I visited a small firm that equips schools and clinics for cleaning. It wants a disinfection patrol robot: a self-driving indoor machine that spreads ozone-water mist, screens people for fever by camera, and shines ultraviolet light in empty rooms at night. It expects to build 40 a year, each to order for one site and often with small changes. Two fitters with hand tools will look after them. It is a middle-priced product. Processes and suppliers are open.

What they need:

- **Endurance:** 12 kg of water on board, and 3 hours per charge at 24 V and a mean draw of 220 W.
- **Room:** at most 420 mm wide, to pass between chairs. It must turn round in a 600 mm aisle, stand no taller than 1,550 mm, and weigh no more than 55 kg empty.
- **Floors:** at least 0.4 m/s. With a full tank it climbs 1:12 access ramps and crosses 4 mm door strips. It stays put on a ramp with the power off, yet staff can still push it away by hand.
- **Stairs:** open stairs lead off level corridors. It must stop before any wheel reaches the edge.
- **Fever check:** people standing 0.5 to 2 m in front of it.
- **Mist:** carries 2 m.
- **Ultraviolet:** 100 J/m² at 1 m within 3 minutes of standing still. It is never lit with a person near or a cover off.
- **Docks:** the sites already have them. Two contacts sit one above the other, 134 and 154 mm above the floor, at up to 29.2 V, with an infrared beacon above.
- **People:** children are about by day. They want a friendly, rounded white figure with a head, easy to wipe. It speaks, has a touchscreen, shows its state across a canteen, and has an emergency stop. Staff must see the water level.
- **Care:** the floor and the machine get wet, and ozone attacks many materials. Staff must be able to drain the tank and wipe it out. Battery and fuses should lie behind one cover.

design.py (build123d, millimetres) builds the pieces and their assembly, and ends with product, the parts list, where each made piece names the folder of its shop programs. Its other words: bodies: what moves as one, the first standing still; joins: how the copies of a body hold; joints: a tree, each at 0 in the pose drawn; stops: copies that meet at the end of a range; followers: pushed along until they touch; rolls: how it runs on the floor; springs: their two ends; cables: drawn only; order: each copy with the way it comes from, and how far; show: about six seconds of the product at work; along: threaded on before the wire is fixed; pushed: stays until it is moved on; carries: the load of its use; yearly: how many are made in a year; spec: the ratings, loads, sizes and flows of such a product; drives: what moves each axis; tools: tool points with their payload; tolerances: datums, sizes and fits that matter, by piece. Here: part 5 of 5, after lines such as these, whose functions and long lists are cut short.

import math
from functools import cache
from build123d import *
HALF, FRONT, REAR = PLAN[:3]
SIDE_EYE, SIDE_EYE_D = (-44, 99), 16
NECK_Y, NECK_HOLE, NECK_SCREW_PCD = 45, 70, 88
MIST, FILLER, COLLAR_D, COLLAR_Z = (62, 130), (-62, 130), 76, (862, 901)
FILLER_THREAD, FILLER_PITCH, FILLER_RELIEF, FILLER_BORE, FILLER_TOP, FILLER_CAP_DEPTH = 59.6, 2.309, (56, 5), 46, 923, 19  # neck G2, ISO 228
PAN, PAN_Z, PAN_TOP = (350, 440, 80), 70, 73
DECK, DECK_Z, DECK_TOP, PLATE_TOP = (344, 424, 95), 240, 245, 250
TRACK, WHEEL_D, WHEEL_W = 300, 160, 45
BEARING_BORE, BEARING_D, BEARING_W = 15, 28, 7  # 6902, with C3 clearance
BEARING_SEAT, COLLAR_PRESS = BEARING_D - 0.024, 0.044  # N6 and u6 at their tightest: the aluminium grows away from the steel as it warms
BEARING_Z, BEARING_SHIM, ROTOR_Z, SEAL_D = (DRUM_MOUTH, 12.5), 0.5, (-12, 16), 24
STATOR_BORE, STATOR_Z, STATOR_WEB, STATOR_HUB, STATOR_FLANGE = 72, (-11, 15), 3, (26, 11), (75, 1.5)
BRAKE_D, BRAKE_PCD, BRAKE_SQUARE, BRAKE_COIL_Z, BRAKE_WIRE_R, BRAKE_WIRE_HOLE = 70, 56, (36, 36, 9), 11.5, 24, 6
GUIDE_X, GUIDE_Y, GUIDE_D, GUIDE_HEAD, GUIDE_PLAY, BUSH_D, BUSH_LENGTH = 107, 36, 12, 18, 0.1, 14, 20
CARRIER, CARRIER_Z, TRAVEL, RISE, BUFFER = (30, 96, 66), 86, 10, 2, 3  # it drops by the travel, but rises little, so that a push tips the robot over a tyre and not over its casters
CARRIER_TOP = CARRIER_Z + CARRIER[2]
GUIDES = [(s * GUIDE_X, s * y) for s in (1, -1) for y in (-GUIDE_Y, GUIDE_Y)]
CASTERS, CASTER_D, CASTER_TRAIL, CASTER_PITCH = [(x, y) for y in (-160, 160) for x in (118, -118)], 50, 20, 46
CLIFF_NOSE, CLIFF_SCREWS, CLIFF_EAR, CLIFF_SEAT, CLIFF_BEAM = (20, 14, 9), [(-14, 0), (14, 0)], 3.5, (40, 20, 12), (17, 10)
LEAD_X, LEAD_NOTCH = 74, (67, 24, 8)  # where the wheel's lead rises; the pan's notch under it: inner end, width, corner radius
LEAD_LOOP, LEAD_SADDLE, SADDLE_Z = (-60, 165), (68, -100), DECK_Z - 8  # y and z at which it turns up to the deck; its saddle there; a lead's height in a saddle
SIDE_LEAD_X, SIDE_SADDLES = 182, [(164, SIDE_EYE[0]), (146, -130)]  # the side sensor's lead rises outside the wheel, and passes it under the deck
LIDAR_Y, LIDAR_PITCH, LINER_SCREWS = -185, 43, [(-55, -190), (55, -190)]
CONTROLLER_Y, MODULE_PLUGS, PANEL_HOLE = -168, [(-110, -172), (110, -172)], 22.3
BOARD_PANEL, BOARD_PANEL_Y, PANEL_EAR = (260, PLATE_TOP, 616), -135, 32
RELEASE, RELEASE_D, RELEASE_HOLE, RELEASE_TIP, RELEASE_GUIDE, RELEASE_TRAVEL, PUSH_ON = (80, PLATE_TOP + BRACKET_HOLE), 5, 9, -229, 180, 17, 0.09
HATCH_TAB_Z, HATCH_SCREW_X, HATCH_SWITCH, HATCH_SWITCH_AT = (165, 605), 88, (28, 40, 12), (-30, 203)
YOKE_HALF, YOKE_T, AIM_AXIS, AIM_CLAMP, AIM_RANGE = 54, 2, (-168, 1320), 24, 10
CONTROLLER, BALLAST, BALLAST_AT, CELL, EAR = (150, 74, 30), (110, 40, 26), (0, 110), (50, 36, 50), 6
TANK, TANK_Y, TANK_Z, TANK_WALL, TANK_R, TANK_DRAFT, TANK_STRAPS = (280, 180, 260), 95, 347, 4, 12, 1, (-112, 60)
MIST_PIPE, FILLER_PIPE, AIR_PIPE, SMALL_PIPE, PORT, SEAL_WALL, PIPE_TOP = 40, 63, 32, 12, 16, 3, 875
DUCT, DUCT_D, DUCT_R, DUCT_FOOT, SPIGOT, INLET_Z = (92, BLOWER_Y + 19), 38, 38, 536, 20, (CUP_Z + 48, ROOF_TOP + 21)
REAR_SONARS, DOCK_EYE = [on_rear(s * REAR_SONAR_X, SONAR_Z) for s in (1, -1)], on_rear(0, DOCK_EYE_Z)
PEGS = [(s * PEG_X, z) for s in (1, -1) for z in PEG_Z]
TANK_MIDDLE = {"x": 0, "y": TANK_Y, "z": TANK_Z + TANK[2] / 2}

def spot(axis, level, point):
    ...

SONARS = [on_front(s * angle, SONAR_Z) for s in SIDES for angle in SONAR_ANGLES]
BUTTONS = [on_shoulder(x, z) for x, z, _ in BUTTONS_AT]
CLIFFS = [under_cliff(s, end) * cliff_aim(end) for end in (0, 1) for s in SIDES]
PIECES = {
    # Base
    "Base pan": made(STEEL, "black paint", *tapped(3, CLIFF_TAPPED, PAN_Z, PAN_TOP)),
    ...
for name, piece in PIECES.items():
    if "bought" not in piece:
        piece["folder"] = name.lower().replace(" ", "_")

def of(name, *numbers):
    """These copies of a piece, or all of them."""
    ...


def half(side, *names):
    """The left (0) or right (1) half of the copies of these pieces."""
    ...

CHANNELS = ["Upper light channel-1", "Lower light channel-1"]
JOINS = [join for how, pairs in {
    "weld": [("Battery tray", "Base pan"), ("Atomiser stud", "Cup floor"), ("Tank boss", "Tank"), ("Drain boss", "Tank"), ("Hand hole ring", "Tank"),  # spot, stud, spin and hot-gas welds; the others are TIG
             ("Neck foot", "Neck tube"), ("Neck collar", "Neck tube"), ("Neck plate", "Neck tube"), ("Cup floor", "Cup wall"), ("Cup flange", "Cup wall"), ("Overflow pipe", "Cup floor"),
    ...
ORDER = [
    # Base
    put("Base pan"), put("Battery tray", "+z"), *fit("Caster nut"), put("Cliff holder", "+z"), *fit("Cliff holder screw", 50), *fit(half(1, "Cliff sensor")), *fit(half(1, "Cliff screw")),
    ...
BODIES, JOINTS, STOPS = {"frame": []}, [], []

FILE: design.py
for k, (side, s) in enumerate((("left", 1), ("right", -1))):
    BODIES[f"{side} carrier"] = half(k, "Carrier", "Bush", "Axle cap", "Cap screw", "Axle", "Stator key", "Stator carrier", "Stator", "Brake body", "Brake screw",
                                     "Encoder head", "Bearing inner", "Bearing washer", "Axle washer", "Axle screw")
    BODIES[f"{side} hub"] = half(k, "Hub drum", "Hub cover", "Hub screw", "Hub cap", "Magnet ring", "Brake disc", "Encoder ring", "Bearing outer", "Lip seal", "Tyre")
    JOINTS += [{"name": f"{side} suspension", "type": "slide", "on": "frame", "moves": f"{side} carrier", "at": [s * GUIDE_X, GUIDE_Y, CARRIER_Z], "axis": [0, 0, 1], "range": [-TRAVEL, RISE]},
               {"name": f"{side} wheel", "type": "hinge", "on": f"{side} carrier", "moves": f"{side} hub", "at": [s * TRACK / 2, 0, WHEEL_D / 2], "axis": [1, 0, 0]}]
    STOPS += [{"joint": f"{side} suspension", "at": at, "between": [f"Carrier-{k + 1}", f"Buffer-{2 * k + n}"]} for at, n in ((-TRAVEL, 1), (RISE, 5))]
for k, (x, y) in enumerate(CASTERS, 1):
    BODIES |= {f"fork {k}": of("Caster fork", k), f"roller {k}": of("Caster wheel", k)}
    JOINTS += [{"name": f"swivel {k}", "type": "hinge", "on": "frame", "moves": f"fork {k}", "at": [x, y, PAN_Z - 9], "axis": [0, 0, 1]},
               {"name": f"caster {k}", "type": "hinge", "on": f"fork {k}", "moves": f"roller {k}", "at": [x, y + CASTER_TRAIL, CASTER_D / 2], "axis": [1, 0, 0]}]
BODIES |= {"scanner": ["Lidar head-1"], "mushroom": ["Stop mushroom-1"], "cap": ["Filler cap-1", "Cap ring-1"],
           "release": ["Release rod-1", "Release knob-1", "Release collar-1"], "front": ["Front panel-1", "Ring diffuser-1", "LED strip-1", *CHANNELS, *of("Front lug")],
           "cameras": [copy for name in ("Camera cradle", "Aim insert", "Aim washer", "Aim screw", "Thermal camera", "Colour camera", "Camera screw") for copy in of(name)]}
JOINTS += [
    {"name": "lidar", "type": "hinge", "on": "frame", "moves": "scanner", "at": [0, LIDAR_Y, PAN_TOP + 19], "axis": [0, 0, 1]},
    {"name": "camera aim", "type": "hinge", "on": "frame", "moves": "cameras", "at": [0, NECK_Y + AIM_AXIS[0], AIM_AXIS[1]], "axis": [1, 0, 0],
     "range": [-AIM_RANGE, AIM_RANGE], "holds_by": ["Aim screw-1", "Camera yoke-1"]},
    {"name": "stop", "type": "slide", "on": "frame", "moves": "mushroom", "at": tuple(BUTTONS[0].position), "axis": tuple(BUTTONS[0].z_axis.direction),
     "range": [-4, 0], "holds_by": ["Stop button-1", "Stop mushroom-1"]},
    {"name": "release", "type": "slide", "on": "frame", "moves": "release", "at": spot("y", RELEASE_GUIDE, RELEASE), "axis": [0, -1, 0], "range": [0, RELEASE_TRAVEL],
     "holds_by": ["Release rod-1", "Release grommet-1"]},
    {"name": "front panel", "type": "slide", "on": "frame", "moves": "front", "at": spot("y", BOARD_PANEL_Y, PEGS[0]), "axis": [0, -1, 0], "range": [0, 120],
     "holds_by": ["Front lug-1", "Peg grommet-1"], "comes_out": True},
    {"name": "filler cap", "type": "screw", "on": "frame", "moves": "cap", "at": [*FILLER, FILLER_TOP], "axis": [0, 0, 1], "pitch": FILLER_PITCH, "range": [0, 8 * 360], "comes_out": True}]
STOPS += [{"joint": "release", "at": at, "between": [copy, "Release bracket-1"]} for at, copy in ((0, "Release collar-1"), (RELEASE_TRAVEL, "Release knob-1"))]
STOPS += [{"joint": "camera aim", "at": at, "between": ["Aim screw-1", "Camera yoke-1"]} for at in (-AIM_RANGE, AIM_RANGE)]

BLACK, RED, GREY, BLUE, HOSE = "black rubber", "red rubber", "grey rubber", "blue rubber", "white plastic"


def lead(d, finish, *corners, first=("frame", 0)):
    """A cable through these corners, bent at over three diameters; first: the body that carries its first points, and how many."""
    points, r, through = [Vector(c) for c in corners], 3.3 * d, []
    for k, (a, b) in enumerate(zip(points, points[1:])):
        way = (b - a).normalized()
        through += [(a + way * r * (k > 0), way), (b - way * r * (k < len(points) - 2), way)]
    return {"d": d, "finish": finish, "through": [[first[0] if k < first[1] else "frame", tuple(at), tuple(way)] for k, (at, way) in enumerate(through)]}


def link(a, b, r=7.5, depth=12):
    """A short lead between the backs of two neighbours in a wall."""
    return {"d": 3, "finish": GREY, "through": [["frame", tuple((at * Pos(x, 0, -depth)).position), tuple(at.x_axis.direction)] for at, x in ((a, r), (b, -r))]}


def hub_wire(d, finish, side, *points):
    """Cores of a wheel's lead inside its hub, through points of (radius, z, direction) in the wheel's coordinates."""
    s = 1 if side == "left" else -1
    return {"d": d, "finish": finish, "through": [[f"{side} carrier", (s * (TRACK / 2 + z), 0, WHEEL_D / 2 + r), (s * along, 0, out)] for r, z, (out, along) in points]}


def cliff_lead(k, z, y, *corners):
    """From the back of a cliff sensor up to z, along to y, and on through the corners."""
    back, bend = ((CLIFFS[k] * Pos(0, 0, run)).position for run in (CLIFF_EAR, 26))
    return lead(3, GREY, back, bend, (bend.X, bend.Y, z), (bend.X, y, z), *corners)


SONAR_ROW = sorted(SONARS, key=lambda at: at.position.X)
SHEATH_END = 20  # radius at which the wheel's lead parts: its sensor cores are soldered to the back of the encoder's head there
WHEEL_LEAD = [(145.8, 0, WHEEL_D / 2 + SHEATH_END), (145.8, 0, 79.5), (LEAD_X, 0, 79.5), (LEAD_X, 0, LEAD_LOOP[1]), (LEAD_SADDLE[0], *LEAD_LOOP),
              *[(LEAD_SADDLE[0], y, SADDLE_Z) for y in (LEAD_LOOP[0], CONTROLLER_Y + CONTROLLER[1] / 2)]]  # its loop takes the travel
SIDE_LEAD = [(SIDE_LEAD_X, SIDE_EYE[0], SIDE_EYE[1] + SIDE_EYE_D / 2), *[(x, SIDE_EYE[0], SADDLE_Z) for x in (SIDE_LEAD_X, SIDE_SADDLES[1][0])],
             *[(x, -166, z) for x, z in ((SIDE_SADDLES[1][0], SADDLE_Z), (SIDE_SADDLES[1][0], 204), (-105, 204), (-105, 223))]]
PHASE_WIRES = [(SHEATH_END, -5.2, (1, 0)), (23.5, -5.2, (1, 0)), (35.5, -12.4, (1, 0)), (STATOR_BORE / 2 + 2, -12.4, (1, 0))]  # three side by side, through the carrier's gap
BRAKE_WIRES = [(SHEATH_END, -3.2, (1, 0)), (BRAKE_WIRE_R + 0.7, STATOR_WEB / 2, (0, 1))]  # two side by side, through the hole in its web
RELEASE_BACK, RELEASE_BEND = ((BUTTONS[5] * Pos(0, 0, -run)).position for run in (36, 52))

# Rails and what hangs on them. The pack gives 20 to 29.2 V; the power board's regulator bears 72 V, behind a suppressor
#   FUSED 24 V 30 A   battery through F1 of the power board; the rear contacts charge it through D3 at 4 A
#   KEY   24 V 2 A    FUSED through F2: the brake release button, and the power switch, which feeds relay K1, the reset button and the power board's own 5 V
#   LOGIC 24 V 2.4 A  FUSED through K1 and F4 (5 A): both converters
#   SAFE  24 V 24 A   FUSED through K1, K2 and K3 (30 A DC each): wheel controller and SPRAY. K2 and K3 hold themselves from SAFE,
#                     each through its own contact of the stop button; after a stop, only the reset button charges SAFE again, through 28 ohms
#   BRAKE 24 V 0.6 A  both brake coils: from the wheel controller's outputs through D6 and D7, or from KEY while the brake release button is held,
#                     with the power off or the stop pressed too. The power board drops K1 at a tenth of the charge, which keeps 5 h of release in hand
#   SPRAY 24 V 7 A    SAFE through F3 (10 A): switch board
#   LAMP  24 V 0.9 A  SPRAY through the switch board's own self-resetting fuse (2 A) and relay: the ballast, on the only Micro-Fit plug in the robot
#   12 V 6 A          converter: computer, and from its ports touchscreen, lidar, cameras, microphone, speaker and antenna
#   5 V 5 A           converter: motion board, and through its self-resetting fuse (1 A) front sonars, side sensor, level switches and presence sensor
#   Power board       feeds cliff sensors, rear sonars and dock sensor; reads dock voltage, both stop contacts and both relays, and bars a reset after a fault
#   Cliff sensors     each has its own lead, socket and input; a dead sensor or a broken lead reads as a drop, and all four must read so while switched off before a reset.
#                     Their spots lie 187 ahead of the front casters and 37 outside the tyres. The wheel controller is set to 0.5 m/s at most,
#                     from which the brakes alone stop the full robot in 150, with 0.1 s to react
#   Wheel motors      8.3 A peak each. Phases, brake, Hall sensors and encoder share one lead to the controller, whose plug is fitted
#                     once it is through the axle; from that plug the brake cores run on to the power board
#   Switch board      fan, drain valve, atomiser, blower, light ring, pump, ozone cell and ballast, each on a two-core lead
#   Dry-run guard     the atomiser's gate signal runs through the cup's float switch, and is read back: no water in a minute of pumping is a fault
#   Lamp interlock    key switch, presence sensor's contact and hatch switch in series hold the lamp's relay, past all software. The board reads the loop
#                     before and after the hatch switch, and LAMP, and keeps the ballast off if a contact has stuck
#   Lamp's work       at halts of the night round, where the radar can tell an empty room: 0.77 W/m2 at 1 m behind it, 100 J/m2 in 130 s. It is off while driving
#   Serial link       computer to motion board, on a JST PH plug that fits no other socket
#   RS485             motion board to wheel controller, sonars, switch board, power board and the battery's gauge. The motion board terminates and biases the pair,
#                     and a pull-down keeps each board's driver off while its controller is in reset
#   Budget            sprayer, fan and ring 140 W, computing 40 W, and driving with the brakes lifted 40 W or the lamp 20 W: 3 h take 660 of the pack's 820 Wh
# The leads of the wheels and the side sensor are tied in their saddles, clear of the tyres; the ties aren't drawn
# Leads to the covers part at in-line plugs, and a many-core lead is one cable
CABLES = [
    *[lead(5, BLACK, *[(s * x, y, z) for x, y, z in WHEEL_LEAD], first=(f"{side} carrier", 7)) for side, s in (("left", 1), ("right", -1))],
    *[hub_wire(2, BLUE, side, *PHASE_WIRES) for side in ("left", "right")],
    *[hub_wire(1.5, RED, side, *BRAKE_WIRES) for side in ("left", "right")],
    *[link(a, b) for a, b in zip(SONAR_ROW, SONAR_ROW[1:])],
    link(*REAR_SONARS, depth=14),
    link(BUTTONS[0], BUTTONS[4], 10, 22),  # stop button to reset button
    link(BUTTONS[3], BUTTONS[2], 10, 22),  # key switch to presence sensor
    lead(3, RED, RELEASE_BACK, RELEASE_BEND, (91, RELEASE_BEND.Y, RELEASE_BEND.Z), (91, RELEASE_BEND.Y, 797), (91, 188, 797)),  # brake release button, to two cores of the power switch's lead
    lead(6, HOSE, (-25, -45, 404), (-25, -45, 430), (30, -45, 430), (30, -45, 409)),  # pump to ozone cell
    lead(6, HOSE, (0, -18, 376), (0, -65, 376), (0, -65, 418), (-68, -65, 418), (-68, -65, 460), (-25, -65, 460), (-25, -65, 404)),  # tank to pump
    lead(6, HOSE, (60, -45, 409), (60, -45, 438), (-4, -45, 438), (-4, -45, 722), (37, -45, 722), (37, 62, 722)),  # ozone cell to mist cup
    lead(4, RED, (24, 180, 172), (24, 201, 172), (24, 201, 231)),  # battery plus
    lead(4, BLACK, (16, 180, 172), (16, 201, 172), (16, 201, 231)),  # battery minus
    lead(3, GREY, (38, 180, 172), (38, 194, 172), (38, 194, 205), (38, 83, 205), (58, 83, 205), (58, 83, 231)),  # battery's gauge
    lead(3.5, RED, (-55, 163, 231), (-55, 163, 200), (-79, 163, 200), (-79, 163, 236), (-79, -110, 236), (-79, -110, 196), (-79, -192, 196), (-103, -192, 196), (-103, -192, 222), (-75, -192, 222)),  # wheel controller plus
    lead(3.5, BLACK, (-55, 171, 231), (-55, 171, 200), (-84, 171, 200), (-84, 171, 236), (-84, -110, 236), (-84, -110, 191), (-84, -200, 191), (-108, -200, 191), (-108, -200, 222), (-75, -200, 222)),  # wheel controller minus
    lead(3, RED, (25, 227, 154), (25, 214, 154), (52, 214, 154), (52, 214, 194), (52, 153, 194), (52, 153, 231)),  # charging plus
    lead(3, BLACK, (-25, 227, 134), (-25, 214, 134), (57, 214, 134), (57, 214, 194), (57, 147, 194), (57, 147, 231)),  # charging minus
    lead(3, GREY, (68, 224, 145), (68, 224, 190), (68, 146, 190), (36, 146, 190), (36, 118, 190), (58, 118, 190), (58, 118, 231)),  # rear sonars' bus
    lead(3, GREY, (0, 229, 192), (0, 112, 192), (58, 112, 192), (58, 112, 231)),  # dock sensor
    *[cliff_lead(k, 200, -118, (x, -118, 200), (x, -118, 234), (x, 44, 234), (x, 44, 196), (x, 97, 196), (x, 97, 231)) for k, x in enumerate((58, -58))],  # front cliff sensors
    *[cliff_lead(k, 196, y, (x, y, 196), (x, y, 231)) for k, x, y in ((2, 46, 105), (3, -58, 113))],  # rear cliff sensors
    lead(3, RED, (30, 69, 231), (30, 69, 208), (30, 44, 208), (52, 44, 208), (52, 44, 234), (52, -131, 234)),  # brake outputs and brake coils
    lead(5, BLACK, (-16, 201, 231), (-16, 201, 199), (-16, 140, 199), (80, 140, 199), (80, 140, 232), (80, -110, 232), (80, -110, 186), (80, -172, 186), (114, -172, 186), (114, -172, 223)),  # LOGIC and SPRAY to the power plug
    lead(4, GREY, (-42, 67, 231), (-42, 67, 202), (-78, 67, 202), (-78, 67, 230), (-78, -100, 230), (-78, -100, 184), (-78, -166, 184), (-112, -166, 184), (-112, -166, 223)),  # relay coils to the signal plug
    lead(3, GREY, (-58, 83, 231), (-58, 83, 208), (-84, 83, 208), (-84, 83, 230), (-84, -100, 230), (-84, -100, 176), (-84, -172, 176), (-110, -172, 176), (-110, -172, 223)),  # power board's bus
    lead(4, BLUE, (0, -157, 78), (0, -140, 78), (-80, -140, 78), (-80, -140, 150), (-116, -140, 150), (-116, -167, 150), (-116, -167, 223)),  # lidar to the signal plug
    lead(4, GREY, (75, -196, 222), (92, -196, 222), (92, -148, 222), (92, -148, 180), (92, -178, 180), (-106, -178, 180), (-106, -178, 223)),  # wheel controller's bus
    lead(3, GREY, (-37, -225, 145), (-37, -225, 172), (-37, -178, 172), (-114, -178, 172), (-114, -178, 223)),  # sonars' bus
    lead(3, GREY, *SIDE_LEAD),  # side sensor
    lead(5, BLACK, (116, -172, 271), (116, -172, 402), (60, -172, 402), (60, -208, 402), (94, -208, 402), (94, -147, 402)),  # SPRAY to the switch board
    lead(4, BLACK, (104, -166, 271), (104, -166, 344), (104, -196, 344), (104, -196, 316), (104, -148, 316), (78, -148, 316)),  # LOGIC to the 5 V converter
    lead(4, BLACK, (104, -178, 271), (104, -178, 288), (72, -178, 288), (72, -178, 256), (-50, -178, 256), (-50, -148, 256), (-50, -148, 278)),  # LOGIC to the 12 V converter
    lead(4, RED, (36, -148, 322), (36, -148, 344), (36, -184, 344), (36, -184, 373), (-84, -184, 373), (-84, -147, 373)),  # 5 V to the motion board
    lead(4, RED, (-68, -148, 322), (-68, -148, 360), (-68, -196, 360), (-68, -196, 480), (-68, -168, 480), (-68, -168, 508)),  # 12 V to the computer
    lead(4, GREY, (-104, -178, 271), (-104, -178, 324), (-62, -178, 324), (-62, -178, 373), (-62, -147, 373)),  # base signals to the motion board
    lead(4, BLUE, (-116, -178, 271), (-116, -178, 464), (-116, -208, 464), (-28, -208, 464), (-28, -168, 464), (-28, -168, 508)),  # lidar to the computer
    lead(4, GREY, (-42, -147, 431), (-42, -196, 431), (-42, -196, 480), (-42, -168, 480), (-42, -168, 508)),  # motion board to the computer
    lead(4, GREY, (-40, -147, 373), (-40, -176, 373), (-3, -176, 373), (-3, -176, 402), (-3, -147, 402)),  # bus to the switch board
    lead(4, GREY, (-84, -147, 431), (-84, -172, 431), (-136, -172, 431), (-136, -108, 431), (-60, -108, 431), (-60, -32, 431), (-60, -32, 385), (-60, -12, 385)),  # low level switch
    lead(4, GREY, (-66, -147, 431), (-66, -172, 431), (-66, -172, 472), (-66, -104, 472), (-32, -104, 472), (-32, -104, 575), (-60, -104, 575), (-60, -12, 575)),  # high level switch
    lead(4, BLACK, (79, -147, 440), (79, -172, 440), (79, -172, 480), (8, -172, 480), (8, -92, 480), (27, -92, 480)),  # blower
    lead(5, BLACK, (57, -147, 440), (57, -176, 440), (57, -176, 476), (4, -176, 476), (4, -44, 476), (4, -44, 645), (38, -44, 645), (38, 96, 645)),  # atomiser
    lead(4, BLACK, (35, -147, 440), (35, -184, 440), (35, -184, 484), (4, -184, 484), (4, -104, 484), (-24, -104, 484), (-24, -104, 640), (-24, 78, 640), (99, 78, 640)),  # drain valve
    lead(3, GREY, (-3, -147, 423), (-3, -168, 423), (-3, -168, 472), (-3, -108, 472), (-28, -108, 472), (-28, -108, 632), (-28, 70, 632), (89, 70, 632), (89, 148, 632), (89, 148, 650)),  # cup's float switch
    lead(4, BLACK, (13, -147, 440), (13, -176, 440), (-108, -176, 440), (-108, -144, 440), (-108, -144, 648), (-147, -144, 648), (-147, -87, 648), (-147, -87, 664)),  # fan
    lead(4, BLACK, (79, -147, 364), (79, -180, 364), (136, -180, 364), (136, -180, 336), (136, -8, 336), (32, -8, 336), (32, -8, 263), (32, 90, 263)),  # ballast
    lead(4, BLACK, (57, -147, 364), (57, -172, 364), (57, -172, 408), (136, -172, 408), (136, -108, 408), (45, -108, 408), (45, -108, 372), (45, -63, 372)),  # ozone cell
    lead(4, BLACK, (35, -147, 364), (35, -172, 364), (35, -172, 408), (-136, -172, 408), (-136, -172, 369), (-136, -55, 369), (-105, -55, 369)),  # pump
    lead(4, BLACK, (13, -147, 364), (13, -176, 364), (52, -176, 364), (52, -176, 412), (152, -176, 412), (152, -176, 490), (152, -197, 490)),  # light ring
    lead(5, GREY, (0, 130, 263), (0, 180, 263), (0, 180, 310), (0, 198, 310)),  # ballast to the lamp, four cores
    lead(5, BLUE, (-14, -154, 604), (-14, -154, 626), (-14, -120, 626), (-14, -120, 859)),  # touchscreen
    lead(4, BLUE, (3, -148, 604), (3, -148, 620), (3, -120, 620), (3, -120, 756), (3, -52, 756), (3, -52, 724), (3, 45, 724), (3, 45, 1304), (3, -109, 1304)),  # thermal camera
    lead(4, BLUE, (-4, -148, 604), (-4, -148, 620), (-4, -120, 620), (-4, -120, 756), (-4, -52, 756), (-4, -52, 724), (-4, 45, 724), (-4, 45, 1328), (-4, -40, 1328), (24, -40, 1328), (24, -109, 1328)),  # colour camera
    lead(4, BLUE, (12, -148, 604), (12, -148, 620), (12, -120, 620), (-28, -120, 620), (-28, -120, 760), (0, -120, 760), (0, -68, 760), (0, -68, 893)),  # microphone
    lead(3, BLACK, (-44, -148, 604), (-44, -148, 620), (-44, -120, 620), (-44, -120, 762), (-44, 10, 762), (-82, 10, 762)),  # antenna
    lead(4, RED, (-116, -166, 271), (-116, -166, 616), (-144, -166, 616), (-144, -166, 760), (-144, 168, 760), (-144, 168, 793), (-48, 168, 793), (-48, 184, 793)),  # stop button
    lead(4, GREY, (-104, -166, 271), (-104, -166, 408), (-60, -166, 408), (-60, -166, 472), (-60, -120, 472), (-60, -120, 612), (49, -120, 612), (49, -120, 760), (49, 56, 760), (49, 56, 792), (49, 98, 792), (16, 98, 792), (16, 168, 792), (91, 168, 792), (91, 189, 792)),  # power switch
    lead(4, RED, (96, -147, 426), (96, -186, 426), (124, -186, 426), (124, -186, 634), (54, -186, 634), (54, -122, 634), (54, -122, 761), (54, 60, 761), (54, 60, 797), (54, 92, 797), (22, 92, 797), (22, 160, 797), (49, 160, 797), (49, 192, 797)),  # key switch
    lead(4, RED, (96, -147, 420), (96, -186, 420), (140, -186, 420), (140, -186, 331), (140, -3, 331), (-76, -3, 331), (-76, -3, 256), (-76, 160, 256), *[(HATCH_SWITCH_AT[0], y, 256) for y in (160, 183)]),  # hatch switch
    lead(3, GREY, (-25, -147, 402), (-25, -184, 402), (-48, -184, 402), (-48, -184, 620), (-48, -120, 620), (-48, -120, 768), (-48, 96, 768), (0, 96, 768), (0, 96, 795), (0, 201, 795)),  # presence sensor
    lead(4, GREY, (64, -148, 604), (64, -148, 620), (147, -148, 620), (147, -87, 620), (147, -87, 664)),  # speaker
]

product = {
    "name": "Disinfection patrol robot",
    "yearly": 40,
    "pieces": PIECES,
    "bodies": BODIES,
    "joins": JOINS,
    "joints": JOINTS,
    "stops": STOPS,
    "followers": [{"joint": "front panel", "between": ["Front panel-1", "Release rod-1"], "pushed": True}],
    "springs": [{"copy": copy, "from": [f"{'left' if x > 0 else 'right'} carrier", [x, y, CARRIER_TOP]], "to": ["frame", [x, y, DECK_Z]]} for copy, (x, y) in zip(of("Spring"), GUIDES)],
    "drives": [{"joint": "left wheel", "by": ["Stator-1", "Magnet ring-1"], "rated": 3.5, "peak": 6.1, "speed": 1080, "brake": True},
               {"joint": "right wheel", "by": ["Stator-2", "Magnet ring-2"], "rated": 3.5, "peak": 6.1, "speed": 1080, "brake": True},
               {"joint": "lidar", "by": ["Lidar base-1", "Lidar head-1"], "rated": 0.01, "peak": 0.02, "speed": 3600}],
    "rolls": {"along": [0, -1, 0], "wheels": [["left wheel", "Tyre-1"], ["right wheel", "Tyre-2"], *[[f"caster {k}", f"Caster wheel-{k}"] for k in (1, 2, 3, 4)]]},
    "tools": [{"on": "Tank-1", "at": [0, TANK_Y, TANK_MIDDLE["z"]], "payload_kg": 12}],
    "carries": [{"on": ["Tank-1"], "newtons": 120}],
    "tolerances": {name: {"features": [{"at": [0, BEARING_SEAT / 2, z + BEARING_W / 2], "size": "H6"}]} for name, z in zip(("Hub cover", "Hub drum"), BEARING_Z)},
    "cables": CABLES,
    "order": ORDER,
    "show": [{"light": True, "seconds": 0.5},
             {"move": {"roll": 500, "lidar": 1080}, "seconds": 2},
             {"move": {"camera aim": AIM_RANGE, "lidar": 1440}, "seconds": 0.7},
             {"move": {"camera aim": -AIM_RANGE, "lidar": 1800}, "seconds": 0.8},
             {"move": {"camera aim": 0, "roll": 460, "lidar": 2160, **{f"swivel {k}": 180 for k in (1, 2, 3, 4)}}, "seconds": 0.7},
             {"move": {"roll": 0, "lidar": 3240}, "seconds": 1.8}],
    "spec": {"grams": 48000,
             "size": [2 * HALF, None, 1400], "volts": 24, "watts": 220, "run_hours": 3,
             "flows": [{"of": "air", "in": [*DUCT, DUCT_FOOT + 2 * SPIGOT], "out": [*MIST, PIPE_TOP], "bore": 20}]},
}
